Hand-over note after the data centre visit

The customer runs rack rows from under-floor branch circuits. Each branch ends in a flexible cord, and the rack's power strip plugs into it. They need the female end of that cord: a twist-lock locking cord connector, NEMA L6-30R, 30 A and 250 V AC, two poles and ground. Their electricians fit it on site and replace it themselves. They expect to take 100,000 a year.

**What it meets**
- L6-30 plugs to NEMA WD 6, and no other rating. The blades are 1.6 mm thick on a 25.5 mm circle, 24 mm long, the ground blade 27 mm. The plug locks with a clockwise twist of about 15 degrees.
- Three-core flexible cords, 9 to 18 mm over the jacket, with stranded 14 to 10 AWG conductors, up to 5 mm over their insulation.

**What it must do**
- Pass, wired, through a 70 mm round opening in a floor panel. Length at most 105 mm, mass at most 150 g.
- Hold a 133 N pull between cord and plug for one minute, with none of it reaching the terminals.
- Stay locked beside vibrating fans: at least 0.5 N m to turn it back. Once turned back, it should pull apart with 50 N or less, by hand.
- Warm up by no more than 30 K at 30 A.
- Withstand 1,500 V for one minute between poles and to any metal that can be touched.
- Use V-0 insulation around live parts.

**Fitting it**
Electricians kneel over open floor panels with ordinary screwdrivers. No screw may come loose in the hand during wiring. Their inspector wants to see that each conductor is fully home before the connector is closed.

**Surroundings**
Indoors, dry, 0 to 40 °C, with dusty air under the floor. IP20 is enough, but dust should not stream in along the cord.

The designer's answer:

## What pulls, twists and heats it

The cord pull sets the load path. 133 N enters at the plug's blades and must leave through the cord's jacket without touching a terminal. The twist sets the second load: at least 0.5 N m must be resisted between plug and connector, and the user's hand must be able to overcome it. The third is 30 A through joints that an electrician makes on his knees.

The cord range is the awkward part. 9 to 18 mm is a ratio of two, and the seal has to follow it as well as the clamp.

## Front, chamber and clamp in a row

I stack the functions along the axis: 33.5 mm of contact body, 21 mm of terminals, 15 mm for the conductors to fan out, a 3 mm floor and 18.5 mm of cord clamp. That makes 91 mm.

A housing split lengthwise would cut through the mating face and let the contacts fall out when opened. Instead, a one-piece contact body closes a cup-shaped shell. Three 3 x 50 screws enter from the face, because the clamp occupies the rear. They pass through nylon tubes in the body and take 8 mm of thread in the shell's bosses. A tab on the shell, 5.4 mm wide, fits a notch in the body and carries the twist.

The clamp could sit inside the shell. On an 18 mm cord, however, the jaws and their screw lugs measure about 42 x 38 mm, 57 mm over the corners. With 2 mm walls the whole shell would be 61 mm across, too fat to twist comfortably, and its screws would need holes into the live chamber. Outside, behind the floor, the jaws leave the shell at 49.3 mm over its rear ring.

A die-cast zinc shell would be tough, but the barrel and floor alone hold 15 cm³. Zinc would add about 80 g to an estimated 120 g and break the mass limit. Shell and body are therefore flame-retardant PA6.

## Gripping a blade that turns

Each contact is one stamping of 1.0 mm hard brass C260, tinned: two spring leaves joined by a channel, with one leaf running on into the terminal tail. The narrowest section that carries the full current is the neck above the tail, 9.8 mm². From terminal screw to blade the strip is 28 mm long, so it loses about 0.16 W at 30 A (6.2e-8 × 0.028 / 9.8e-6 × 30²).

Embossed wipes stand 0.8 mm apart and bear on the curved blade, which keeps the cut edges off it. A 1.6 mm blade spreads them by 0.8 mm, for an estimated 12 N a leaf.

Friction alone does not keep the plug locked: 6 leaves × 12 N × 0.3 × 12.7 mm is 0.27 N m. So each outer leaf carries a dimple that drops behind the blade's trailing edge after 15 degrees. I estimate 0.6 to 0.8 N m with it. Stiffer leaves would also raise the torque, but they would raise the withdrawal force with it, from about 22 N (6 × 12 × 0.3) to 40 N at 0.5 N m, which leaves little below the limit of 50 N.

The pull itself never rests on brass. The blades hook behind a 4 mm ledge in the body's face. One contact design serves all three poles, since its inner leaf clears the tab of the ground blade.

## Terminals that can be reached and seen

Axial terminal screws would put the driver where the conductors come in. I turn the screws radially. With the body lifted off the shell, all three heads face outward.

Each is a brass 10-32 truss head screw that draws a tapped steel plate toward the tail and squeezes the strands between them. At 2 N m it pulls about 2.1 kN (2 / (0.2 × 0.00483)). The conductor lies 4.5 mm to one side of the screw and a heel on the plate stands 5.3 mm to the other, so the conductor takes 5.3/9.8 of that, 1.1 kN. Without the heel the plate would tip and bend the screw.

A terminal retainer holds the three terminals in boxes. The 11.9 mm screw heads sit behind 7.2 mm windows, so a driver enters but a screw cannot leave. It is clear polycarbonate, so the inspector sees the insulation seated in its well and the strands beyond it.

The face screws stay put too. Their 3 mm thread is driven through a 2.7 mm keeper hole once, at assembly, and is then trapped behind it.

## A cord from 9 to 18 mm

A gland would need a rubber sleeve that closes by 9 mm in diameter. Two jaws drawn together by 4 x 25 screws do it with plain travel. Their saddles close to 11 mm and open by 8 mm more. Snap-in inserts, 2.3 mm thick with a 0.5 mm bead, bring the closed gap down to 5.4 mm for thin cords.

The jaws are PA6 with 30% glass. Ears on them slide in rails under the shell and pass the pull to it. The rear jaw is latched to the shell; the front one moves. Four ribs bite the jacket, and the middle of their band lies only 0.7 mm from the screw line, so the jaws close nearly parallel.

A neoprene seal in the shell's floor has a 7.5 mm hole and two tear-out rings, at 11 and 14.5 mm. Its lip hugs any cord in the range.

## Tools for 100,000 a year

The shell, body, jaws, inserts and retainer are injection moulded.
- **Contact body:** pockets are cored from the rear, slots and counterbores from the face.
- **Shell:** grip ribs run into the rear ring, so the barrel leaves its tool toward the rim. Side cores form the rail grooves.
- **Jaws:** these are drawn along their screws.
- **Retainer:** the driver windows open to its rim and need no slides.

Contacts come from a progressive die, with bend radii of at least one thickness. Clamp plates are stamped, tapped, hardened and zinc-plated. The seal is compression moulded.

All screws are bought: brass terminal screws, one with a green head for ground, and thread-forming steel screws for the plastics. All have cross recesses for ordinary screwdrivers.

## Putting it together

1. Pass each terminal screw through its contact's tail and run it into a plate.
2. Drop the three terminals into the retainer, slide it into the body and drive its 3 x 30 screw.
3. Snap the seal into the shell and the inserts into the jaws.
4. Slide the jaws in from both sides, the rear one until it latches, and start the clamp screws.
5. Drive the face screws through their keeper holes, set the body on the shell with tab in notch, and tighten.

## Against the brief

- **Fit to L6-30 plugs only:** to be tested. One slot has a shorter arc than the other two, and the ground slot has a notch for its blade's tab, but slots and ledge must pass the standard's gauges before tooling. The 27 mm ground blade clears the contact's channel by 1.1 mm.
- **70 mm opening:** met. With an 18 mm cord the jaw lugs sweep a 59 mm circle about the axis.
- **Length and mass:** met, at 91 mm of the 105 mm allowed and an estimated 120 g of the 150 g.
- **Cords and conductors:** met by size, though the grip on 14 AWG is still to be proven. For cords of 9 to 18 mm the saddles span 11 to 19 mm, or from 5.4 mm with inserts. For 10 AWG strands, about 3 mm across, the terminal opens to 4.0 mm over its ridges, behind a 3.8 mm throat, and the insulation well is 5.4 mm wide for 5 mm.
- **133 N pull:** to be tested. The path bypasses the terminals. The weak spot is the front jaw on an 18 mm cord, where only about 4 mm of each ear remains in its rail. There 33 N × 2.5 mm over 2.8 mm³, with the rail's chamfered end taken off, bends its wall to about 30 MPa. Should it give way, the rails must be lengthened.
- **0.5 N m to unlock, 50 N to part:** to be tested; estimates are 0.6 to 0.8 N m and 22 N, or somewhat more while the dimples ride on the turned-back blades.
- **30 K rise and 1,500 V:** to be tested. The brass loss is small, but the joints add to it. Walls of body and retainer part the poles. In air at 40 °C the full rise makes 70 °C, which the plastics and neoprene bear; whether the brass leaves keep their force at that heat needs an ageing test.
- **V-0 insulation:** specified for the PA6 and polycarbonate, but the grades bought must be rated V-0 at their thinnest walls, down to about 1 mm at the mouths of the retainer's wells.
- **No loose screws:** met for the face and terminal screws, which are captive, and for the retainer screw, which stays driven home during wiring; missed for the clamp screws. They need backing off by only 8 mm, but an electrician who keeps turning can remove them. Before release they must be made captive, as part-threaded screws behind keeper holes like those at the face. Trials must first find a hole that lets the 4 mm thread be driven through the glass-filled rear jaw without cracking it, and then holds the screw. The model still lacks these captive clamp screws and their keeper holes.
- **Conductors visible:** met, through the clear retainer, which also shows any thin insulation that has slipped past the 3.8 mm throat.
- **IP20 and dust:** IP20 is met, as the slots are 2.5 mm wide and it bars objects from 12.5 mm. The seal closes the cord entry if its rings are torn out only for cords over 11.5 and 15 mm; the slots stay open to dust when unplugged.

Two trade-offs remain. On 14 AWG the clamp plate rocks a few degrees on its heel before it grips, because the heel suits 10 AWG. Pull-out tests must show that it holds, or the heel must be lowered. The grip ribs are only about 0.3 mm high, which keeps the shell slim but gives a gloved hand little to hold. If gloves slip in trials, the ribs must be raised, for which the 70 mm opening leaves room.

design.py (build123d, millimetres) builds the pieces and their assembly, and ends with product, the parts list, where each made piece names the folder of its shop programs. Its other words: bodies: what moves as one, the first standing still; joins: how the copies of a body hold; joints: a tree, each at 0 in the pose drawn; after: joints that move first; holds_by: the pair that keeps a setting, or hand, or load; stops: copies that meet at the end of a range; couples: gears, screws, belts and cables; order: each copy with the way it comes from, and how far; show: about six seconds of the product at work; stands: false if it is held, hung or bolted down; comes_out: pulls right out; limbs: a latch, tab or flap that bends as part of its piece; yearly: how many are made in a year; spec: the ratings, loads, sizes and flows of such a product; tools: tool points with their payload.

FILE: design.py
"""Rewireable locking cord connector, NEMA L6-30R: 30 A, 250 V, two poles and ground."""

from math import cos, radians, sin, tan

from build123d import *


DRAFT = 0.5
SLOPE = tan(radians(DRAFT))
SLIDE_DRAFT = 0.6
SHUT_OFF = 3  # draft where steel shuts on steel
PLAY = 0.2  # between mouldings
ROOT = 0.5  # how far a rib runs into its wall

# Heights
REAR_Z = 18.5  # rear face of the shell
SHELL_H = 39
BODY_H = 33.5
SEAM_Z = REAR_Z + SHELL_H

# Mating face, NEMA WD 6 L6-30R; angles run anticlockwise from +x
# Slots and ledge carry no tolerances of the standard and must pass its gauges before tooling
FACE_R, FACE_EDGE = 23.35, 1
SLOT_IN, SLOT_OUT, SLOT_LEAD = 11.5, 14, 0.7
SLOTS = {"X": (141.5, 193.5), "Y": (28.5, 71), "G": (243, 295)}
NOTCH_W, NOTCH_H = 2.7, 4.7  # takes the tab of the ground blade
POLE_LAG = 30  # from the end of its slot, each contact grips its blade before and after a twist of 15 to 25 degrees
POLES = {name: end - POLE_LAG for name, (_, end) in SLOTS.items()}
LEDGE = 4  # the blades hook under the face

# Contact body
BODY_WALL, SPIGOT_R, SPIGOT_H = 2.8, 22, 3
HUB_R, RIB_T, GUIDE_IN, GUIDE_OUT = 3.2, 1.2, 13.5, 20.2
WALL_SHIFT = 1.3  # the parting walls stand clear of the ground blade's tab at full twist
LEAF_STOP, BLADE_STOP = 8, 4.4
SCREW_CIRCLE, SCREW_ANGLES = 17.5, (90, 210, 330)
SINK_D, SINK_DEPTH, SINK_LEAD = 5.7, 3.7, 0.5
TUBE_R, TUBE_END, TUBE_REACH, TUBE_WALL, COLLAR_R, WEB_T = 3.2, -12, 21.4, 1.4, 4.4, 2
TAB_W, TAB_H = 5.4, 3

# Shell
SHELL_R, SHELL_EDGE = 23.9, 0.5
SHELL_TAPER = 0.45  # barrel and ribs widen toward the parting at the rear ring
GRIPS, GRIP_ARC, GRIP_H, GRIP_START = 30, 6.5, 0.4, 5.5
RING_H, RING_EDGE = 2, 1
BORE_R, FLOOR_T, CORD_HOLE = SPIGOT_R + PLAY, 3, 23
BOSS_R, BOSS_RIB_H = 3, 12
RAIL_L, RAIL_T, RAIL_STOP, RAIL_NOSE = 24, 2.2, 1.2, 1

# Dust seal
SEAL_D, SEAL_FOOT, SEAL_LIP_D, SEAL_T, SEAL_BORE = 26.8, 1.5, 25.6, 1, 21
SEAL_HOLE, TEAR_RINGS, TEAR_WEB = 7.5, (11, 14.5), 0.3  # a ring is torn out for cords over 11.5 mm, both for cords over 15
SEAL_SQUEEZE = 0.2  # the barrel is squeezed and each flange bent by this much

# Cord clamp: 13.3 to 18.3 mm cords, and from 8.3 mm with the inserts
JAW_W, JAW_H, JAW_DEPTH, JAW_CORNER = 27, REAR_Z - PLAY, 13.5, 4.5
LUG_X, LUG_Z, LUG_R = 16.5, 5.6, 4.6
LUG_SINK_D, LUG_SINK_DEPTH = 7.6, 4.8
JAW_WALL, JAW_RIB, POCKET_CORNER, EAR_W, EAR_T = 2.2, 2, 0.8, 2.6, 2.2
BITE_RIB, POCKET_H = 1.8, 1.8  # the ribs and inserts grip the cord in line with the screws, so that the jaws close square
JACKET_CLEAR = 2  # the flange that carries the ears stands back from the saddle
SADDLE_R, JAW_TRAVEL = 10, 8
JAW_BACK = 10  # from the saddle to the back of either jaw, which the screws bend over the cord
REAR_SEAT = 12  # from the face of the rear jaw to the heads of the clamp screws
FRONT_SADDLE, REAR_SADDLE = 3.5, 7.5  # the rear jaw is the fixed one, and deep enough to centre a 10/3 cord
LATCH_ROOT_W, LATCH_W, LATCH_T, LATCH_END, LATCH_DROP, LATCH_RAMP, LATCH_BITE = 11, 8, 1, 22, 0.3, 3.5, 1.2  # half of the bite is taken by the play of the ears
PAD_W, PAD_H, PAD_T, BEAD_W, BEAD_H = 11, 9, 2.3, 2, 0.5
THROAT_W, THROAT_L, CATCH_W, KEY_W, KEY_L, KEY_H = 7, 5, 8.4, 1.8, 3, 1.4
PRONG_SPAN, PRONG_T, BARB, BARB_L, BARB_LAND = 6.5, 1.4, 0.6, 1.9, 0.3

# Contact, of hard brass strip: x is radial, y anticlockwise, z = 0 at the seam
STRIP, BEND_R, LEAF_BEND_R = 1, 1, 2
BASE_IN, BASE_OUT, BASE_W, BASE_LOW, BASE_TOP, TOE_Z = 9, 16, 12.8, -2.2, 5.4, -3.6
OUTER_EDGE, INNER_EDGE, ROOT_EDGE, DETENT_EDGE = -3.5, -2.5, 2, 6.1
OUTER_ROOT_R, INNER_ROOT_R = 1.5, 2.3
LEAF_ROOT, LAND_Z, LAND_L, LEAF_TIP = 7, 18.7, 6.8, 24.5
LEAF_SET, LEAF_FLARE = 1.6, 0.8  # the wipes stand 0.8 apart, and press a blade of 1.6 with 12 N each
LAND_TILT = 2  # degrees; the blade bends the lands parallel to itself
TAIL_W, TAIL_TOP, TAIL_END, TAIL_HOLE = 15, -3.2, -15.8, 5.1
NECK_EDGE, CORNER_R = 3.4, 0.5
# Embosses: y of the middle, and the top's size along z and y, and height
OUTER_WIPE, INNER_WIPE = (-0.3, 2.5, 1, 0.3), (-0.3, 2, 1, 0.7)  # they bear along the curved blade and keep the cut edges off it
DETENT = (3.8, 1, 1, 1)  # drops behind the blade's trailing edge at 15 degrees of twist
RIDGE, RIDGE_PITCH = (-5.3, 1, 2.2, 0.3), 4.6  # two ridges bite the strands, backed by the screw's head

# Terminals for 14 to 10 AWG: ASME B18.6.3 truss head screws, 10-32 UNF x 1/4, with a slot and a No. 2 cross recess
TERMINAL_D, TERMINAL_PITCH, TERMINAL_L, TERMINAL_Y, TERMINAL_Z = 4.83, 0.794, 6.35, -1.1, -9.4
TERMINAL_HEAD_D, TERMINAL_HEAD_H, TERMINAL_RIM, SLOT_W, SLOT_DEPTH = 11.9, 3, 0.7, 1.4, 1.6
PLATE_H, PLATE_T, PLATE_CORNER = 11, 2.5, 1.5
HEEL_Y, HEEL_D, HEEL_H = 4.2, 3, 1.3  # as high as a squeezed conductor, so that the plate closes square
WIRE_GAP = 4.3  # fully open

# Terminal retainer
FLANGE_R, FLANGE_T, BOX_WALL, FRONT_WALL, BOX_FLOOR, BOX_LEAD = 21.6, 3, 1.4, 1.8, 2, 0.5
WINDOW_W, BOX_CORNER = 7.2, 2
BOX_FRONT = 19.5  # a loosened screw runs out of its plate before its head meets this wall; pushed, it bites again
LANE_X, LANE_Y = 12.9, -5.6  # the conductor lies beside the screw, on the side where tightening draws it in
ENTRY_D, ENTRY_L, FUNNEL_L, WELL_D, WELL_END, WELL_DRAFT = 3.8, 0.6, 1.4, 5.4, -21, 5  # the insulation seats in the well

# Thread-forming screws for plastics: thread, pitch, head across, head high
SCREW_3, SCREW_4 = (3, 1.35, 5.3, 2.1), (4, 1.8, 7, 2.6)
PILOT_3, CLEAR_3, PILOT_4, CLEAR_4 = 2.4, 3.4, 3.4, 4.5
PILOT_LEAD, CORE_W = 0.4, 2.2
FACE_SCREW_L, FACE_THREAD_L, BLANK_D, KEEPER_D = 50, 12, 2.3, 2.7  # the thread is trapped behind the keeper hole
RETAINER_SCREW_L, HUB_CLEAR, CLAMP_SCREW_L = 30, 17, 25

CEILING = BODY_H - LEDGE
SEAT_Z = BODY_H - SINK_DEPTH
BODY_R = FACE_R + BODY_H * SLOPE
RING_R = SHELL_R + GRIP_H + SHELL_H * SLOPE
BORE_FOOT_R = BORE_R - (SHELL_H - FLOOR_T) * SLOPE
FLANGE_Z = -SPIGOT_H - FLANGE_T
BOSS_TOP = SHELL_H + TUBE_END - PLAY
TAIL_X = BASE_OUT - STRIP
BEND_START = BASE_W / 2 - STRIP - BEND_R
BOX_BACK = TAIL_X - WIRE_GAP - PLATE_T - PLAY / 2
JAW_FLOOR = JAW_DEPTH - JAW_WALL
FRONT_SEAT = JAW_DEPTH - LUG_SINK_DEPTH
BITE_L = 4 * BITE_RIB + 3 * POCKET_H
BITE_Z = BITE_L / 2
LOW = (Align.CENTER, Align.CENTER, Align.MIN)


def outward(angle, r=1, z=0):
    return (r * cos(radians(angle)), r * sin(radians(angle)), z)


def around(angles):
    return Locations(*[Rot(0, 0, a) for a in angles])


def span(x0, x1, width, y=0, corner=0):
    """A rectangle from x0 to x1."""
    with BuildSketch() as sketch:
        with Locations(((x0 + x1) / 2, y)):
            RectangleRounded(x1 - x0, width, corner) if corner else Rectangle(x1 - x0, width)
    return sketch.sketch


def arc_band(r0, r1, a0, a1):
    with BuildSketch() as sketch:
        Circle(r1)
        Circle(r0, mode=Mode.SUBTRACT)
        Polygon((0, 0), outward(a0, 2 * r1), outward(a1, 2 * r1), align=None, mode=Mode.INTERSECT)
    return sketch.sketch


def keyhole(r, reach, width=None):
    """Round about a face screw, and straight from there outward; a width under the screw's keeps it in the round."""
    with BuildSketch() as sketch:
        with Locations((SCREW_CIRCLE, 0)):
            Circle(r)
        add(span(SCREW_CIRCLE, reach, width or 2 * r))
    return sketch.sketch


def drafted(outline, z0, z1, draft=DRAFT):
    """The outline at z0, drawn to z1; it narrows on the way, or widens if the draft is negative."""
    face = (Pos(0, 0, z0) * outline).face()
    prism = Solid.extrude(face, (0, 0, z1 - z0))
    sides = [f for f in prism.faces() if abs(f.normal_at().Z) < 0.5]
    return prism.draft(sides, Plane((0, 0, z0), z_dir=(0, 0, z1 - z0)), draft)


def disc(r, x=0, y=0):
    return Pos(x, y) * Face(Wire.make_circle(r))


def make_contact_body():
    inner_r, guide_y = BODY_R - BODY_WALL, BASE_W / 2 + PLAY + RIB_T / 2
    with BuildPart() as body:
        # walls that part the three poles, and the tubes of the face screws, which key the retainer
        add(drafted(disc(HUB_R), -SPIGOT_H, CEILING, -DRAFT))
        with around(SCREW_ANGLES):
            add(drafted(span(0, SCREW_CIRCLE, RIB_T, -WALL_SHIFT), -SPIGOT_H, CEILING, -DRAFT))
            add(drafted(keyhole(TUBE_R, TUBE_REACH), TUBE_END, CEILING, -DRAFT))
            add(drafted(keyhole(COLLAR_R, inner_r + ROOT), SEAT_Z - WEB_T, CEILING, -DRAFT))
        # a lip in line with the slot's outer wall takes a side load off the leaves, and holds the contact's edge
        with BuildSketch(mode=Mode.PRIVATE) as lip:
            add(span(GUIDE_IN - ROOT, TAIL_X - PLAY, guide_y - BLADE_STOP, -(guide_y + BLADE_STOP) / 2))
            Circle(SLOT_OUT + BODY_H * SLOPE, mode=Mode.SUBTRACT)
        # ribs that locate each contact and keep its leaves from being overspread
        with around(POLES.values()):
            add(drafted(lip.sketch, -SPIGOT_H, CEILING, -DRAFT))
            add(drafted(span(0, LEAF_STOP, RIB_T), -SPIGOT_H, CEILING, -DRAFT))
            add(drafted(span(BASE_OUT + PLAY, inner_r + ROOT, RIB_T), -SPIGOT_H, CEILING, -DRAFT))
            for side in (1, -1):
                add(drafted(span(GUIDE_IN, GUIDE_OUT, RIB_T, side * guide_y), -SPIGOT_H, CEILING, -DRAFT))
        with BuildSketch(Plane.XZ) as cup:
            Polygon((0, BODY_H), (0, CEILING), (inner_r - (CEILING + SPIGOT_H) * SLOPE, CEILING), (inner_r, -SPIGOT_H),
                    (SPIGOT_R, -SPIGOT_H), (SPIGOT_R, 0), (BODY_R, 0), (FACE_R, BODY_H), align=None)
            fillet([level.sort_by(Axis.X)[-1] for level in cup.vertices().group_by(Axis.Y)[-2:]], FACE_EDGE)
        revolve(axis=Axis.Z)
        # blade slots
        with BuildSketch(mode=Mode.PRIVATE) as slots:
            for start, end in SLOTS.values():
                add(arc_band(SLOT_IN, SLOT_OUT, start, end))
            with Locations(outward(SLOTS["G"][0], SLOT_OUT)):
                Rectangle(NOTCH_W, NOTCH_H, align=Align.MIN)
        for slot in slots.sketch.faces():
            add([drafted(slot, BODY_H - SLOT_LEAD, CEILING), drafted(slot, BODY_H - SLOT_LEAD, BODY_H, -45)], mode=Mode.SUBTRACT)
        # face screws: counterbore, keeper hole and cored tube
        with around(SCREW_ANGLES):
            add(drafted(disc(SINK_D / 2, SCREW_CIRCLE), SEAT_Z, BODY_H, -DRAFT), mode=Mode.SUBTRACT)
            add(drafted(keyhole(CLEAR_3 / 2, TUBE_REACH - TUBE_WALL, CORE_W), SEAT_Z - WEB_T, TUBE_END, -DRAFT), mode=Mode.SUBTRACT)
            with Locations((SCREW_CIRCLE, 0, SEAT_Z - WEB_T)):
                Cylinder(KEEPER_D / 2, WEB_T, align=LOW, mode=Mode.SUBTRACT)
        chamfer(body.faces().sort_by(Axis.Z)[-1].edges().filter_by(lambda e: e.is_closed and e.radius < SINK_D), SINK_LEAD)
        # retainer screw
        add(drafted(disc(CLEAR_3 / 2), HUB_CLEAR, -SPIGOT_H, -DRAFT), mode=Mode.SUBTRACT)
        add(drafted(disc(PILOT_3 / 2), HUB_CLEAR, CEILING), mode=Mode.SUBTRACT)
        add(drafted(disc(PILOT_3 / 2 + PILOT_LEAD), HUB_CLEAR, HUB_CLEAR + 2 * PILOT_LEAD, 45), mode=Mode.SUBTRACT)
        # notch for the shell's tab
        add(tab_notch(), mode=Mode.SUBTRACT)
    return body.part


def tab_notch(reach=BODY_R + 2):
    with BuildSketch() as outline:
        with Locations((0, -reach / 2)):
            Rectangle(TAB_W + 2 * PLAY, reach)
        Circle(SPIGOT_R, mode=Mode.SUBTRACT)
    return drafted(outline.sketch, 0, TAB_H + PLAY, SHUT_OFF)


def rail_groove(length):
    """The room for the ear of a jaw, from the stop toward +y on the +x side; z = 0 is the shell's rear."""
    x0, x1, high, opens = JAW_W / 2 + PLAY, JAW_W / 2 + EAR_W + PLAY, EAR_T + 2 * PLAY, length * tan(radians(SLIDE_DRAFT))
    with BuildPart() as groove:
        for y, grown in ((RAIL_STOP / 2, 0), (RAIL_STOP / 2 + length, opens)):
            with BuildSketch(Plane.XZ.offset(-y)):
                Polygon((x0 - grown, grown), (x0 - grown, -high - grown), (x1 + grown, -high - grown), (x1 + grown, grown), align=None)
        loft(ruled=True)
    return groove.part


def make_shell():
    """z = 0 is the rear face."""
    with BuildPart() as shell:
        with BuildSketch(Plane.XZ) as cup:
            Polygon((CORD_HOLE / 2, SEAL_FOOT), (SEAL_D / 2 + PLAY / 2, SEAL_FOOT), (SEAL_D / 2 + PLAY / 2, 0), (RING_R, 0), (RING_R - RING_H * SLOPE, RING_H),
                    (SHELL_R + SHELL_TAPER, RING_H), (SHELL_R, SHELL_H), (BORE_R, SHELL_H), (BORE_FOOT_R, FLOOR_T),
                    (CORD_HOLE / 2, FLOOR_T), align=None)
            fillet(cup.vertices().group_by(Axis.Y)[0].sort_by(Axis.X)[-1], RING_EDGE)
            fillet(cup.vertices().group_by(Axis.Y)[-1].sort_by(Axis.X)[-1], SHELL_EDGE)
            fillet(cup.vertices().filter_by_position(Axis.Y, FLOOR_T, FLOOR_T).sort_by(Axis.X)[-1], RING_EDGE)
        revolve(axis=Axis.Z)
        # grip ribs, a groove in line with the tab
        grip = drafted(arc_band(SHELL_R - ROOT, RING_R - RING_H * SLOPE, -GRIP_ARC / 2, GRIP_ARC / 2), RING_H, SHELL_H - GRIP_START)
        with PolarLocations(0, GRIPS, start_angle=-90 + 180 / GRIPS):
            add(grip)
        # key tab
        with BuildSketch(mode=Mode.PRIVATE) as tab:
            with Locations((0, -SHELL_R)):
                Rectangle(TAB_W, SHELL_R)
            Circle(SHELL_R + SHELL_EDGE * SLOPE, mode=Mode.INTERSECT)
            Circle(BORE_R, mode=Mode.SUBTRACT)
        add(drafted(tab.sketch, SHELL_H - SHELL_EDGE, SHELL_H + TAB_H, SHUT_OFF))
        # bosses of the face screws, each tied to the wall by a rib
        with around(SCREW_ANGLES):
            add(drafted(disc(BOSS_R, SCREW_CIRCLE), BOSS_TOP, FLOOR_T, -DRAFT))
            add(drafted(span(SCREW_CIRCLE, BORE_R + ROOT, RIB_T), FLOOR_T + BOSS_RIB_H, FLOOR_T, -DRAFT))
            add(drafted(disc(PILOT_3 / 2, SCREW_CIRCLE), BOSS_TOP, FLOOR_T), mode=Mode.SUBTRACT)
            add(drafted(disc(PILOT_3 / 2 + PILOT_LEAD, SCREW_CIRCLE), BOSS_TOP, BOSS_TOP - 2 * PILOT_LEAD, 45), mode=Mode.SUBTRACT)
        # pocket for the latch of the rear jaw
        with around([90]):
            add(drafted(span(LATCH_END - LATCH_RAMP, LATCH_END + PLAY, LATCH_W + 4 * PLAY), 0, LATCH_BITE + PLAY), mode=Mode.SUBTRACT)
        # rails for the ears of the jaws, with a stop in the middle
        rail_x = JAW_W / 2 + PLAY
        with BuildSketch(mode=Mode.PRIVATE) as rail:
            add(span(rail_x, rail_x + EAR_W + RAIL_T, RAIL_L))
            chamfer(rail.vertices().group_by(Axis.X)[-1], RAIL_NOSE)
        groove = rail_groove(RING_R)
        with around((0, 180)):
            add(drafted(rail.sketch, 0, -EAR_T - 2 * PLAY - RAIL_T))
            add([groove, groove.mirror(Plane.XZ)], mode=Mode.SUBTRACT)
    return shell.part


def saddle(depth, length=3 * JAW_H):
    return Solid.make_cylinder(SADDLE_R, length, Plane((0, -length / 2, depth - SADDLE_R), x_dir=(0, 0, -1), z_dir=(0, 1, 0)))


def flange_relief(depth, length=JAW_H):
    return Pos(0, JAW_H - JAW_RIB - ROOT + length / 2) * saddle(depth + JACKET_CLEAR, length)


def insert_window(depth):
    return drafted(span(-CATCH_W / 2, CATCH_W / 2, POCKET_H, BITE_Z), depth + THROAT_L, depth + JAW_BACK, -DRAFT)


def latch_strip(*profile):
    """A side profile, as (y, z), over the tapering width of the rear jaw's latch."""
    with BuildPart() as strip:
        with BuildSketch(Plane.YZ):
            Polygon(*profile, align=None)
        extrude(amount=LATCH_ROOT_W, both=True)
        with BuildSketch(Plane.XZ):
            Polygon((-LATCH_ROOT_W / 2, 0), (LATCH_ROOT_W / 2, 0), (LATCH_W / 2, LATCH_END), (-LATCH_W / 2, LATCH_END), align=None)
        extrude(amount=2 * JAW_H, both=True, mode=Mode.INTERSECT)
    return strip.part


def ear_relief(side):
    """Room for the stop in the middle of the rail."""
    return drafted(span(*sorted((side * JAW_W / 2, side * (LUG_X + 1))), 2 * EAR_T, JAW_H - EAR_T / 2), 0, RAIL_STOP / 2 + PLAY, 10)


def jaw(hole_d, depth, seat):
    """z = 0 is the face where the jaws meet, y runs along the cord."""
    pocket_x, web_x, back = JAW_W / 2 - JAW_WALL, THROAT_W / 2 + JAW_RIB, depth + JAW_BACK
    with BuildSketch() as outline:
        Rectangle(JAW_W, JAW_H, align=(Align.CENTER, Align.MIN))
        fillet(outline.vertices().group_by(Axis.Y)[0], JAW_CORNER)
    with BuildPart() as part:
        add(drafted(outline.sketch, 0, back))
        with Locations((0, JAW_H - EAR_T / 2)):
            add(drafted(span(-JAW_W / 2 - EAR_W, JAW_W / 2 + EAR_W, EAR_T), 0, JAW_DEPTH))
        for side in (1, -1):
            add(ear_relief(side), mode=Mode.SUBTRACT)
            add(drafted(disc(LUG_R, side * LUG_X, LUG_Z), back, 0, -DRAFT))
            add(drafted(disc(LUG_SINK_D / 2, side * LUG_X, LUG_Z), back, seat), mode=Mode.SUBTRACT)
            add(drafted(disc(hole_d / 2, side * LUG_X, LUG_Z), 0, JAW_DEPTH), mode=Mode.SUBTRACT)
        # pockets leave four ribs that bite the jacket
        for row in (-1, 0, 1):
            y = BITE_Z + row * (POCKET_H + BITE_RIB)
            for x0, x1 in [(-pocket_x, pocket_x)] if row else [(-pocket_x, -web_x), (web_x, pocket_x)]:
                add(drafted(span(x0, x1, POCKET_H, y, corner=POCKET_CORNER), 0, back - JAW_WALL), mode=Mode.SUBTRACT)
        # between the ribs and the shell the cord runs free
        neck = JAW_H - JAW_RIB - BITE_L
        add([drafted(span(-pocket_x, pocket_x, neck, BITE_L + neck / 2, POCKET_CORNER), 0, JAW_FLOOR), flange_relief(depth)], mode=Mode.SUBTRACT)
        # the insert's prongs pass the throat and catch in a window
        add(drafted(span(-THROAT_W / 2, THROAT_W / 2, POCKET_H, BITE_Z), 0, depth + THROAT_L), mode=Mode.SUBTRACT)
        add([insert_window(depth), saddle(depth)], mode=Mode.SUBTRACT)
    return part.part


def make_front_jaw():
    return jaw(PILOT_4, FRONT_SADDLE, FRONT_SEAT)

def make_rear_jaw():
    """Its latch snaps into the shell's rear face and holds it against the stops of the rails."""
    top, crest, foot = JAW_H - LATCH_DROP, REAR_Z + LATCH_BITE, LATCH_END - LATCH_RAMP
    with BuildPart() as part:
        add(jaw(CLEAR_4, REAR_SADDLE, REAR_SEAT))
        # a step in the back leaves the latch its free length
        with Locations((0, JAW_H)):
            add(drafted(span(-JAW_W, JAW_W, 2 * (JAW_H - BITE_L)), JAW_DEPTH, REAR_SADDLE + JAW_BACK, -DRAFT), mode=Mode.SUBTRACT)
        add(latch_strip((crest, JAW_FLOOR), (crest, LATCH_END), (top - LATCH_T, LATCH_END), (top - LATCH_T - PLAY / 2, JAW_FLOOR)))
        add(latch_strip((top - foot * tan(radians(SLIDE_DRAFT)), 0), (top, foot), (crest, LATCH_END - BARB_LAND), (crest, 0)), mode=Mode.SUBTRACT)
    return part.part

def pad_outline(thickness):
    with BuildSketch() as outline:
        with Locations((0, -SADDLE_R)):
            Circle(SADDLE_R)
            Circle(SADDLE_R - thickness, mode=Mode.SUBTRACT)
        Rectangle(PAD_W, 2 * SADDLE_R, mode=Mode.INTERSECT)
    return outline.sketch


def make_clamp_insert():
    """y points away from the cord and is 0 on the saddle; z runs along the cord."""
    x, root, crest = PRONG_SPAN / 2, -PAD_T / 2, THROAT_L + BARB
    with BuildPart() as insert:
        add(drafted(pad_outline(PAD_T), 0, PAD_H / 2))
        add(drafted(pad_outline(PAD_T + BEAD_H), 0, BEAD_W / 2))
        # two prongs whose barbs slope both ways, so that fingers pull the insert out; between them a key takes the cord's pull
        with BuildSketch():
            Polygon((x - PRONG_T, root), (x, root), (x, THROAT_L), (x + BARB, crest), (x + BARB, crest + BARB_LAND), (x, THROAT_L + BARB_L),
                    (x - PRONG_T, THROAT_L + BARB_L), align=None)
            mirror(about=Plane.YZ)
            with Locations((0, root)):
                Rectangle(KEY_W, PAD_T / 2 + KEY_L, align=(Align.CENTER, Align.MIN))
        extrude(amount=KEY_H / 2)
        mirror(about=Plane.XY)
    return insert.part


def make_dust_seal():
    """A membrane grommet: the cord pushes its thick foot onto the shell's floor, and the membrane hugs the jacket."""
    barrel, low, high = CORD_HOLE / 2 + SEAL_SQUEEZE, SEAL_FOOT + SEAL_SQUEEZE, FLOOR_T - SEAL_SQUEEZE
    groove = SEAL_T - TEAR_WEB
    with BuildPart() as seal:
        with BuildSketch(Plane.XZ):
            Polygon((SEAL_BORE / 2, SEAL_SQUEEZE), (SEAL_D / 2, SEAL_SQUEEZE), (SEAL_D / 2, low), (barrel, low), (barrel, high), (SEAL_LIP_D / 2, high),
                    (SEAL_LIP_D / 2, high + SEAL_T), (SEAL_HOLE / 2, high + SEAL_T), (SEAL_HOLE / 2, high), (SEAL_BORE / 2, high), align=None)
            with Locations(*[(ring / 2, high + TEAR_WEB) for ring in TEAR_RINGS]):
                Polygon((0, 0), (groove / 2, groove), (-groove / 2, groove), align=None, mode=Mode.SUBTRACT)
        revolve(axis=Axis.Z)
    return seal.part


def leaf_line():
    """The middle of the outer leaf, as (x, z): base, root, both ends of the land, tip."""
    x, tilt = BASE_OUT - STRIP / 2, LAND_L / 2 * tan(radians(LAND_TILT))
    land = x - LEAF_SET
    return [(x, BASE_TOP), (x, LEAF_ROOT), (land + tilt, LAND_Z - LAND_L / 2), (land - tilt, LAND_Z + LAND_L / 2), (land - tilt + LEAF_FLARE, LEAF_TIP)]


def emboss(place, y, length, width, high):
    """Raises the strip whose middle lies at place toward -x."""
    with BuildPart(mode=Mode.PRIVATE) as form:
        with BuildSketch(mode=Mode.PRIVATE) as foot:
            if length == width:
                Circle(width / 2 + high)
            else:
                SlotOverall(max(length, width) + 2 * high, min(length, width) + 2 * high, rotation=90 * (width > length))
        add(drafted(foot.sketch, 0, high, 45))
        fillet(form.edges().group_by(Axis.Z)[-1], 0.4 * STRIP)
    for x, mode in ((-STRIP / 2, Mode.ADD), (STRIP / 2, Mode.SUBTRACT)):
        add(place * Location((x, y, 0), (0, -90, 0)) * form.part, mode=mode)


def leaf(corners, *forms):
    """A spring leaf with the strip below it. corners: (y, z, radius) from the top of the channel round to its foot."""
    with BuildPart() as part:
        with BuildSketch(Plane.XZ):
            with BuildLine():
                FilletPolyline((BASE_OUT - STRIP / 2, TAIL_END), *leaf_line()[1:], radius=LEAF_BEND_R + STRIP / 2)
            trace(line_width=STRIP)
        extrude(amount=TAIL_W, both=True)
        with BuildSketch(Plane.YZ) as outline:
            Polygon((BEND_START, BASE_LOW), (BEND_START, BASE_TOP), *[corner[:2] for corner in corners], align=None)
            for y, z, radius in corners:
                fillet(outline.vertices().sort_by_distance((y, z, 0))[0], radius)
        extrude(amount=BASE_OUT, mode=Mode.INTERSECT)
        fillet(part.edges().filter_by(lambda e: e.length < 1.1 * STRIP).group_by(Axis.Z)[-1], CORNER_R)
        for form in forms:
            emboss(Location((BASE_OUT - STRIP / 2 - LEAF_SET, 0, LAND_Z), (0, -LAND_TILT, 0)), *form)
    return part.part


def make_contact():
    base, tail, web_y, r = BASE_W / 2, TAIL_W / 2, BASE_W / 2 - STRIP / 2, CORNER_R
    with BuildPart() as contact:
        # the outer leaf widens to carry the detent, and runs on into the terminal tail, whose shoulders bear on the body's ribs
        add(leaf([(ROOT_EDGE, BASE_TOP, OUTER_ROOT_R), (DETENT_EDGE, LAND_Z - LAND_L / 2, r), (DETENT_EDGE, BODY_H, r), (OUTER_EDGE, BODY_H, r),
                  (OUTER_EDGE, BASE_TOP, OUTER_ROOT_R), (-base, BASE_TOP, r), (-base, TAIL_TOP, r), (-tail, TAIL_TOP, r), (-tail, TAIL_END, r),
                  (tail, TAIL_END, r), (tail, TAIL_TOP, r), (NECK_EDGE, TAIL_TOP, 0.9 * r), (NECK_EDGE, BASE_LOW, 0.9 * r)], OUTER_WIPE, DETENT))
        # the inner leaf clears the tab of a ground blade; its toe keeps a loose clamp plate in line with the screw
        add(leaf([(ROOT_EDGE, BASE_TOP, INNER_ROOT_R), (ROOT_EDGE, BODY_H, r), (INNER_EDGE, BODY_H, r), (INNER_EDGE, TOE_Z, r), (ROOT_EDGE, TOE_Z, r),
                  (ROOT_EDGE, BASE_LOW, r)], INNER_WIPE).mirror(Plane.YZ.offset((BASE_IN + BASE_OUT) / 2)))
        # the channel that joins them lies below the tip of the longest blade
        with BuildSketch(Plane.XY.offset(BASE_LOW)):
            with BuildLine():
                FilletPolyline((BASE_OUT - STRIP / 2, NECK_EDGE + r), (BASE_OUT - STRIP / 2, web_y), (BASE_IN + STRIP / 2, web_y),
                               (BASE_IN + STRIP / 2, NECK_EDGE + r), radius=BEND_R + STRIP / 2)
            trace(line_width=STRIP)
        extrude(amount=BASE_TOP - BASE_LOW)
        with Locations(Location((BASE_OUT, TERMINAL_Y, TERMINAL_Z), (0, 90, 0))):
            Hole(TAIL_HOLE / 2, 2 * STRIP)
        for side in (1, -1):
            emboss(Pos(BASE_OUT - STRIP / 2, 0, TERMINAL_Z + side * RIDGE_PITCH / 2), *RIDGE)
    return contact.part


def make_clamp_plate():
    """z = 0 is the face that presses the strands; y as on the contact."""
    with BuildPart() as plate:
        with BuildSketch():
            RectangleRounded(PLATE_H, TAIL_W, PLATE_CORNER)
        extrude(amount=PLATE_T)
        with Locations((0, TERMINAL_Y)):
            Hole(TERMINAL_D / 2)
        # the heel is half sheared, and stands on the tail across the screw from the conductor
        for z, mode in ((0, Mode.ADD), (PLATE_T, Mode.SUBTRACT)):
            with Locations((0, HEEL_Y, z - HEEL_H)):
                Cylinder(HEEL_D / 2, HEEL_H, align=LOW, mode=mode)
    return plate.part


def terminal_box():
    """The outside of one terminal's box."""
    bottom = TAIL_END - BOX_FLOOR
    front = drafted(span(TAIL_X, BOX_FRONT + FRONT_WALL, TERMINAL_HEAD_D + 3 * PLAY + 2 * FRONT_WALL, TERMINAL_Y, BOX_CORNER), FLANGE_Z, bottom)
    return [drafted(span(BOX_BACK - BOX_WALL, BASE_OUT + PLAY + BOX_WALL, TAIL_W + 2 * (PLAY + BOX_WALL), corner=BOX_WALL / 2), FLANGE_Z, bottom),
            front & drafted(disc(FLANGE_R), FLANGE_Z, bottom)]


def make_retainer():
    lead_z, funnel_z = -SPIGOT_H - BOX_LEAD, TAIL_END - ENTRY_L
    with BuildPart() as window:
        with BuildSketch(Plane.YZ.offset(BOX_FRONT - 1)):
            with Locations((TERMINAL_Y, TERMINAL_Z)):
                Circle(WINDOW_W / 2)
                Polygon((-WINDOW_W / 2, 0), (WINDOW_W / 2, 0), (WINDOW_W / 2 + PLAY, -TERMINAL_Z), (-WINDOW_W / 2 - PLAY, -TERMINAL_Z), align=None)
        extrude(amount=FLANGE_R - BASE_OUT)
    with BuildPart() as entry:
        with BuildSketch(Plane.XZ):
            mouth = WELL_D / 2 + (funnel_z - FUNNEL_L - WELL_END) * tan(radians(WELL_DRAFT))
            Polygon((0, TAIL_END), (0, WELL_END), (mouth, WELL_END), (WELL_D / 2, funnel_z - FUNNEL_L), (ENTRY_D / 2, funnel_z), (ENTRY_D / 2, TAIL_END), align=None)
        revolve(axis=Axis.Z)
    with BuildPart() as retainer:
        with Locations((0, 0, FLANGE_Z)):
            Cylinder(FLANGE_R, FLANGE_T, align=LOW)
            Cylinder(CLEAR_3 / 2, FLANGE_T, align=LOW, mode=Mode.SUBTRACT)
        with around(SCREW_ANGLES):
            add(drafted(keyhole(TUBE_R + 1.5 * PLAY, BODY_R), FLANGE_Z, -SPIGOT_H, -DRAFT), mode=Mode.SUBTRACT)
        with around(POLES.values()):
            add([*terminal_box(), drafted(disc(WELL_D / 2 + BOX_WALL, LANE_X, LANE_Y), FLANGE_Z, WELL_END)])
        with around(POLES.values()):
            # rooms for plate and tail, and for the screw's head, whose rim the window's edges trap
            for room in (span(BOX_BACK, BASE_OUT + PLAY, TAIL_W + 3 * PLAY),
                         span(TAIL_X - BOX_CORNER, BOX_FRONT, TERMINAL_HEAD_D + 3 * PLAY, TERMINAL_Y, BOX_CORNER)):
                add([drafted(room, lead_z, TAIL_END), drafted(room, lead_z, -SPIGOT_H, -45)], mode=Mode.SUBTRACT)
            # a ledge carries the plate and holds the tail's end
            add(drafted(span(BOX_BACK - ROOT, TAIL_X - PLAY, TAIL_W / 2 + 2 * ROOT, TAIL_W / 4), TAIL_END, TERMINAL_Z - PLATE_H / 2 - PLAY))
            add([window.part, Pos(LANE_X, LANE_Y) * entry.part], mode=Mode.SUBTRACT)
    return retainer.part


def cross_recess(d, top, floor):
    for plane in (Plane.XZ, Plane.YZ):
        with BuildSketch(plane, mode=Mode.PRIVATE) as wing:
            Polygon((-0.55 * d, top), (-0.2 * d, floor), (0.2 * d, floor), (0.55 * d, top), align=None)
        extrude(wing.sketch, amount=0.12 * d, both=True, mode=Mode.SUBTRACT)
    with Locations((0, 0, floor)):
        Cone(0.2 * d, 0.33 * d, top - floor, align=LOW, mode=Mode.SUBTRACT)


def make_terminal_screw():
    r, rim, top = TERMINAL_D / 2, TERMINAL_HEAD_D / 2, TERMINAL_HEAD_H
    with BuildPart() as screw:
        with BuildSketch(Plane.XZ):
            with BuildLine():
                Polyline((0, top), (0, -TERMINAL_L), (r, -TERMINAL_L), (r, 0), (rim, 0), (rim, TERMINAL_RIM))
                TangentArc((0, top), (rim, TERMINAL_RIM), tangent=(1, 0))
            make_face()
        revolve(axis=Axis.Z)
        with Locations((0, 0, top - SLOT_DEPTH)):
            Box(TERMINAL_HEAD_D, SLOT_W, top, align=LOW, mode=Mode.SUBTRACT)
        cross_recess(TERMINAL_D, top, 0.1 * top)
    return screw.part


def pan_screw(size, length, plain=0):
    """A blunt thread-forming screw with a cross recess; plain: the length under the head that stays unrolled."""
    d, _, head_d, head_h = size
    with BuildPart() as screw:
        Cylinder(head_d / 2, head_h, align=LOW)
        fillet(screw.edges().sort_by(Axis.Z)[-1], 0.6 * head_h)
        with Locations((0, 0, -length)):
            Cylinder(d / 2, length - plain, align=LOW)
            Cylinder(BLANK_D / 2, length, align=LOW)
        chamfer(screw.edges().sort_by(Axis.Z)[0], 0.1 * d)
        cross_recess(d, head_h, 0.2 * head_h)
    return screw.part


def make_face_screw():
    return pan_screw(SCREW_3, FACE_SCREW_L, FACE_SCREW_L - FACE_THREAD_L)


def make_retainer_screw():
    return pan_screw(SCREW_3, RETAINER_SCREW_L)


def make_clamp_screw():
    return pan_screw(SCREW_4, CLAMP_SCREW_L)


if __name__ == "__main__":
    seam, rear = Location((0, 0, SEAM_Z)), Location((0, 0, REAR_Z))
    front_jaw, rear_jaw = Rot(90, 0, 0), Rot(0, 0, 180) * Rot(90, 0, 0)
    pole = {name: seam * Rot(0, 0, angle) for name, angle in POLES.items()}
    on_tail = Pos(BASE_OUT, TERMINAL_Y, TERMINAL_Z) * Rot(0, 90, 0)
    on_screw = Pos(TAIL_X - HEEL_H, 0, TERMINAL_Z) * Rot(0, -90, 0)
    contact, terminal_screw, plate = make_contact(), make_terminal_screw(), make_clamp_plate()
    face_screw, clamp_screw, insert = make_face_screw(), make_clamp_screw(), make_clamp_insert()
    assembly = Compound(children=[
        rear * make_shell(),  # Shell-1
        rear * make_dust_seal(),  # Dust seal-1
        front_jaw * make_front_jaw(),  # Front jaw-1
        rear_jaw * make_rear_jaw(),  # Rear jaw-1
        *[place * Pos(0, BITE_Z, depth) * Rot(90, 0, 0) * insert for place, depth in ((front_jaw, FRONT_SADDLE), (rear_jaw, REAR_SADDLE))],  # Clamp insert
        *[rear_jaw * Pos(x, LUG_Z, REAR_SEAT) * clamp_screw for x in (LUG_X, -LUG_X)],  # Clamp screw
        seam * make_contact_body(),  # Contact body-1
        *[pole[name] * contact for name in "XY"],  # Line contact
        pole["G"] * contact,  # Ground contact-1
        *[pole[name] * on_tail * terminal_screw for name in "XY"],  # Terminal screw
        pole["G"] * on_tail * terminal_screw,  # Ground screw-1
        *[pole[name] * on_screw * plate for name in "XYG"],  # Wire clamp plate
        seam * make_retainer(),  # Terminal retainer-1
        seam * Pos(0, 0, FLANGE_Z) * Rot(180, 0, 0) * make_retainer_screw(),  # Retainer screw-1
        *[seam * Rot(0, 0, a) * Pos(SCREW_CIRCLE, 0, SEAT_Z) * Rot(0, 0, -a) * face_screw for a in SCREW_ANGLES],  # Face screw
    ])


def thread(size, length, plain=0):
    return [{"male": True, "d": size[0], "pitch": -size[1], "from": [0, 0, -plain], "to": [0, 0, -length]}]


def on_pole(angle, x, y, z):
    return tuple(Vector(x, y, SEAM_Z + z).rotate(Axis.Z, angle))


BLACK, BRASS = "#2b2523 plastic", "brass C260"
terminal_thread = [{"male": True, "d": TERMINAL_D, "pitch": TERMINAL_PITCH, "from": [0, 0, 0], "to": [0, 0, -TERMINAL_L]}]
CONTACTS = {"X": "Line contact-1", "Y": "Line contact-2", "G": "Ground contact-1"}
SCREWS = {"X": "Terminal screw-1", "Y": "Terminal screw-2", "G": "Ground screw-1"}
PLATES = {p: f"Wire clamp plate-{n}" for n, p in enumerate(POLES, 1)}
PLATE_RANGE = [HEEL_H - WIRE_GAP, 0]
LIFT = 22  # the terminal screws then stand clear of the shell
CORD_PULL, TERMINAL_TORQUE = 133, 2  # N and N m
LEAF_SPLIT = TAIL_X - LEAF_SET - DETENT[3] - PLAY / 4  # between the detent and the inner wipe
LEAVES = {"outer": (LEAF_SPLIT, BASE_OUT + PLAY, BASE_OUT - STRIP / 2, 90), "inner": (BASE_IN - PLAY, LEAF_SPLIT, BASE_IN + STRIP / 2, -90)}
LEAF_SPREAD = 2  # degrees, by a blade 1.6 thick
CLAMP_OPEN = {f"clamp screw {n}": JAW_TRAVEL * 360 / SCREW_4[1] for n in (1, 2)}
FACE_OPEN = {f"face screw {n}": LIFT * 360 / SCREW_3[1] for n in (1, 2, 3)}
product = {
    "name": "NEMA L6-30R twist-lock cord connector",
    "yearly": 100000,
    "pieces": {
        "Contact body": {"folder": "contact_body", "material": "PA6 V0", "finish": "#e6e8e4 plastic"},
        "Shell": {"folder": "shell", "material": "PA6 V0", "finish": BLACK},
        "Front jaw": {"folder": "front_jaw", "material": "PA6-GF30 V0", "finish": BLACK},
        "Rear jaw": {"folder": "rear_jaw", "material": "PA6-GF30 V0", "finish": BLACK},
        "Clamp insert": {"folder": "clamp_insert", "material": "PA6 V0", "finish": BLACK},
        "Dust seal": {"folder": "dust_seal", "material": "rubber CR", "finish": "black rubber"},
        "Terminal retainer": {"folder": "retainer", "material": "PC V0", "finish": "clear"},
        "Line contact": {"folder": "contact", "material": BRASS, "finish": "tin"},
        "Ground contact": {"folder": "contact", "material": BRASS, "finish": "tin"},  # the same stamping as a line contact
        "Terminal screw": {"bought": "truss head screw 10-32 x 1/4, slot and cross", "material": "brass", "finish": "brass", "threads": terminal_thread},
        # only the head of the ground screw is dyed green; its thread and bearing face stay bare
        "Ground screw": {"bought": "green truss head screw 10-32 x 1/4, slot and cross", "material": "brass", "finish": "green paint", "threads": terminal_thread},
        "Wire clamp plate": {"folder": "clamp_plate", "material": "steel C45", "finish": "zinc steel",
                             "threads": [{"male": False, "d": TERMINAL_D, "pitch": TERMINAL_PITCH, "from": [0, TERMINAL_Y, 0], "to": [0, TERMINAL_Y, PLATE_T]}]},
        "Face screw": {"bought": "part-threaded thread-forming pan head screw 3 x 50", "material": "steel", "finish": "zinc steel",
                       "threads": thread(SCREW_3, FACE_SCREW_L, FACE_SCREW_L - FACE_THREAD_L)},
        "Retainer screw": {"bought": "thread-forming pan head screw 3 x 30", "material": "steel", "finish": "zinc steel", "threads": thread(SCREW_3, RETAINER_SCREW_L)},
        "Clamp screw": {"bought": "thread-forming pan head screw 4 x 25", "material": "steel", "finish": "zinc steel", "threads": thread(SCREW_4, CLAMP_SCREW_L)},
    },
    "bodies": {
        "shell": ["Shell-1", "Dust seal-1", "Rear jaw-1", "Clamp insert-2"],
        "front jaw": ["Front jaw-1", "Clamp insert-1"],
        "body": ["Contact body-1", *CONTACTS.values(), "Terminal retainer-1", "Retainer screw-1"],
        **{f"clamp screw {n}": [f"Clamp screw-{n}"] for n in (1, 2)},
        **{f"face screw {n}": [f"Face screw-{n}"] for n in (1, 2, 3)},
        **{f"terminal screw {p}": [SCREWS[p]] for p in POLES},
        **{f"plate {p}": [PLATES[p]] for p in POLES},
    },
    "joins": [["Clamp insert-1", "Front jaw-1", "snap"], ["Clamp insert-2", "Rear jaw-1", "snap"], ["Dust seal-1", "Shell-1", "snap"],
              ["Rear jaw-1", "Shell-1", "snap"]],
    "joints": [
        # the heads of the clamp screws end the jaw's travel; with the screws out it slides off
        {"name": "front jaw", "type": "slide", "on": "shell", "moves": "front jaw", "at": [0, 0, JAW_H], "axis": [0, -1, 0],
         "range": [0, JAW_TRAVEL], "after": CLAMP_OPEN},
        *[{"name": f"clamp screw {n}", "type": "screw", "on": "front jaw", "moves": f"clamp screw {n}", "at": [x, 0, LUG_Z], "axis": [0, 1, 0],
           "pitch": SCREW_4[1], "range": [0, (CLAMP_SCREW_L - REAR_SEAT) * 360 / SCREW_4[1]], "comes_out": True} for n, x in ((1, -LUG_X), (2, LUG_X))],
        # a face screw leaves the shell's thread after 8 mm; for the rest it stays captive and lifts with the body
        *[{"name": f"face screw {n}", "type": "screw", "on": "shell", "moves": f"face screw {n}", "at": outward(a, SCREW_CIRCLE, SEAM_Z), "axis": [0, 0, 1],
           "pitch": SCREW_3[1], "range": [0, FACE_OPEN[f"face screw {n}"]], "comes_out": True} for n, a in enumerate(SCREW_ANGLES, 1)],
        # all three face screws hold the body down
        {"name": "open", "type": "slide", "on": "shell", "moves": "body", "at": [0, 0, SEAM_Z], "axis": [0, 0, 1], "range": [0, LIFT],
         "after": FACE_OPEN, "comes_out": True, "holds_by": ["Face screw-1", "Contact body-1"]},
        *[{"name": f"terminal {p}", "type": "hinge", "on": "body", "moves": f"terminal screw {p}", "at": on_pole(a, BASE_OUT, TERMINAL_Y, TERMINAL_Z),
           "axis": outward(a + 180), "range": [mm * 360 / TERMINAL_PITCH for mm in PLATE_RANGE], "after": {**FACE_OPEN, "open": LIFT}} for p, a in POLES.items()],
        *[{"name": f"plate {p}", "type": "slide", "on": "body", "moves": f"plate {p}", "at": on_pole(a, TAIL_X, TERMINAL_Y, TERMINAL_Z),
           "axis": outward(a), "range": PLATE_RANGE} for p, a in POLES.items()],
    ],
    "limbs": [{"name": f"{side} leaf {p}", "of": CONTACTS[p], "box": [[x0, -BASE_W, LEAF_ROOT], [x1, BASE_W, BODY_H]],
               "at": on_pole(a, root, 0, LEAF_ROOT), "axis": outward(a + turn), "range": [0, LEAF_SPREAD]}
              for p, a in POLES.items() for side, (x0, x1, root, turn) in LEAVES.items()],
    "couples": [{"follows": f"plate {p}", "drive": f"terminal {p}", "ratio": TERMINAL_PITCH / 360, "between": [PLATES[p], SCREWS[p]]} for p in POLES],
    "stops": [{"joint": f"plate {p}", "at": PLATE_RANGE[1], "between": [PLATES[p], CONTACTS[p]]} for p in POLES],

    # screws and plates are turned on, not pushed; the face screws are first driven through their keeper holes in the body
    "order": [
        *[{"group": f"terminal {p}", "steps": [{"put": [CONTACTS[p]]}, {"put": [SCREWS[p]], "from": outward(a), "travel": 10},
                                               {"put": [PLATES[p]], "from": outward(a + 180), "travel": 7}]} for p, a in POLES.items()],
        {"group": "terminals", "steps": [{"put": ["Terminal retainer-1"]}, *[{"put": [f"@terminal {p}"], "from": [0, 0, 1], "travel": 15} for p in POLES]]},
        {"group": "front", "steps": [{"put": ["Contact body-1"]},
                                     {"put": ["@terminals"], "from": [0, 0, -1], "travel": 33},
                                     {"put": ["Retainer screw-1"], "from": [0, 0, -1], "travel": 45}]},
        *[{"group": f"{end} jaw", "steps": [{"put": [f"{end.title()} jaw-1"]}, {"put": [f"Clamp insert-{n}"], "from": [0, way, 0], "travel": 15}]}
          for n, end, way in ((1, "front", 1), (2, "rear", -1))],
        {"put": ["Shell-1"]},
        {"put": ["Dust seal-1"], "from": [0, 0, -1], "travel": 8},
        {"put": ["@front jaw"], "from": [0, -1, 0], "travel": 28},
        {"put": ["@rear jaw"], "from": [0, 1, 0], "travel": 28},
        {"put": ["Clamp screw-1", "Clamp screw-2"], "from": [0, 1, 0], "travel": 33},
        {"put": ["@front"], "from": [0, 0, 1], "travel": 24},
        {"put": ["Face screw-1", "Face screw-2", "Face screw-3"], "from": [0, 0, 1], "travel": 56},
    ],

    "show": [{"move": {**FACE_OPEN, **CLAMP_OPEN}, "seconds": 1.2},
             {"move": {"open": LIFT, "front jaw": JAW_TRAVEL}, "seconds": 1},
             *[{"move": {f"terminal {p}": mm * 360 / TERMINAL_PITCH for p in POLES}, "seconds": 1} for mm in PLATE_RANGE],
             {"move": {"open": 0, "front jaw": 0}, "seconds": 1},
             {"move": dict.fromkeys([*FACE_OPEN, *CLAMP_OPEN], 0), "seconds": 1.2}],
    "stands": False,
    "spec": {
        # the watts pass through the connector, which itself loses about one
        "volts": 250, "watts": 7500, "ip": 20, "grams": 120, "size": [2 * RING_R, 2 * RING_R, SEAM_Z + BODY_H],
        "mates": [["Contact body-1", "NEMA L6-30R"]],
        # before the pull, the whole connector is twisted back about 15 degrees on the plug
        "swap": {"pull": [0, 0, -1], "grip": "Shell-1", "tools": False},
        "amps": dict.fromkeys(CONTACTS.values(), 30),
        "live": {copies[p]: 250 for copies in (CONTACTS, SCREWS, PLATES) for p in "XY"},
        "loads": [*[{"on": f"{end} jaw-1", "newtons": CORD_PULL / 2, "way": [0, 0, -1]} for end in ("Front", "Rear")],
                  {"on": "Contact body-1", "newtons": CORD_PULL, "way": [0, 0, 1]},
                  *[{"joint": f"terminal {p}", "newton_metres": TERMINAL_TORQUE} for p in POLES]],
    },
}
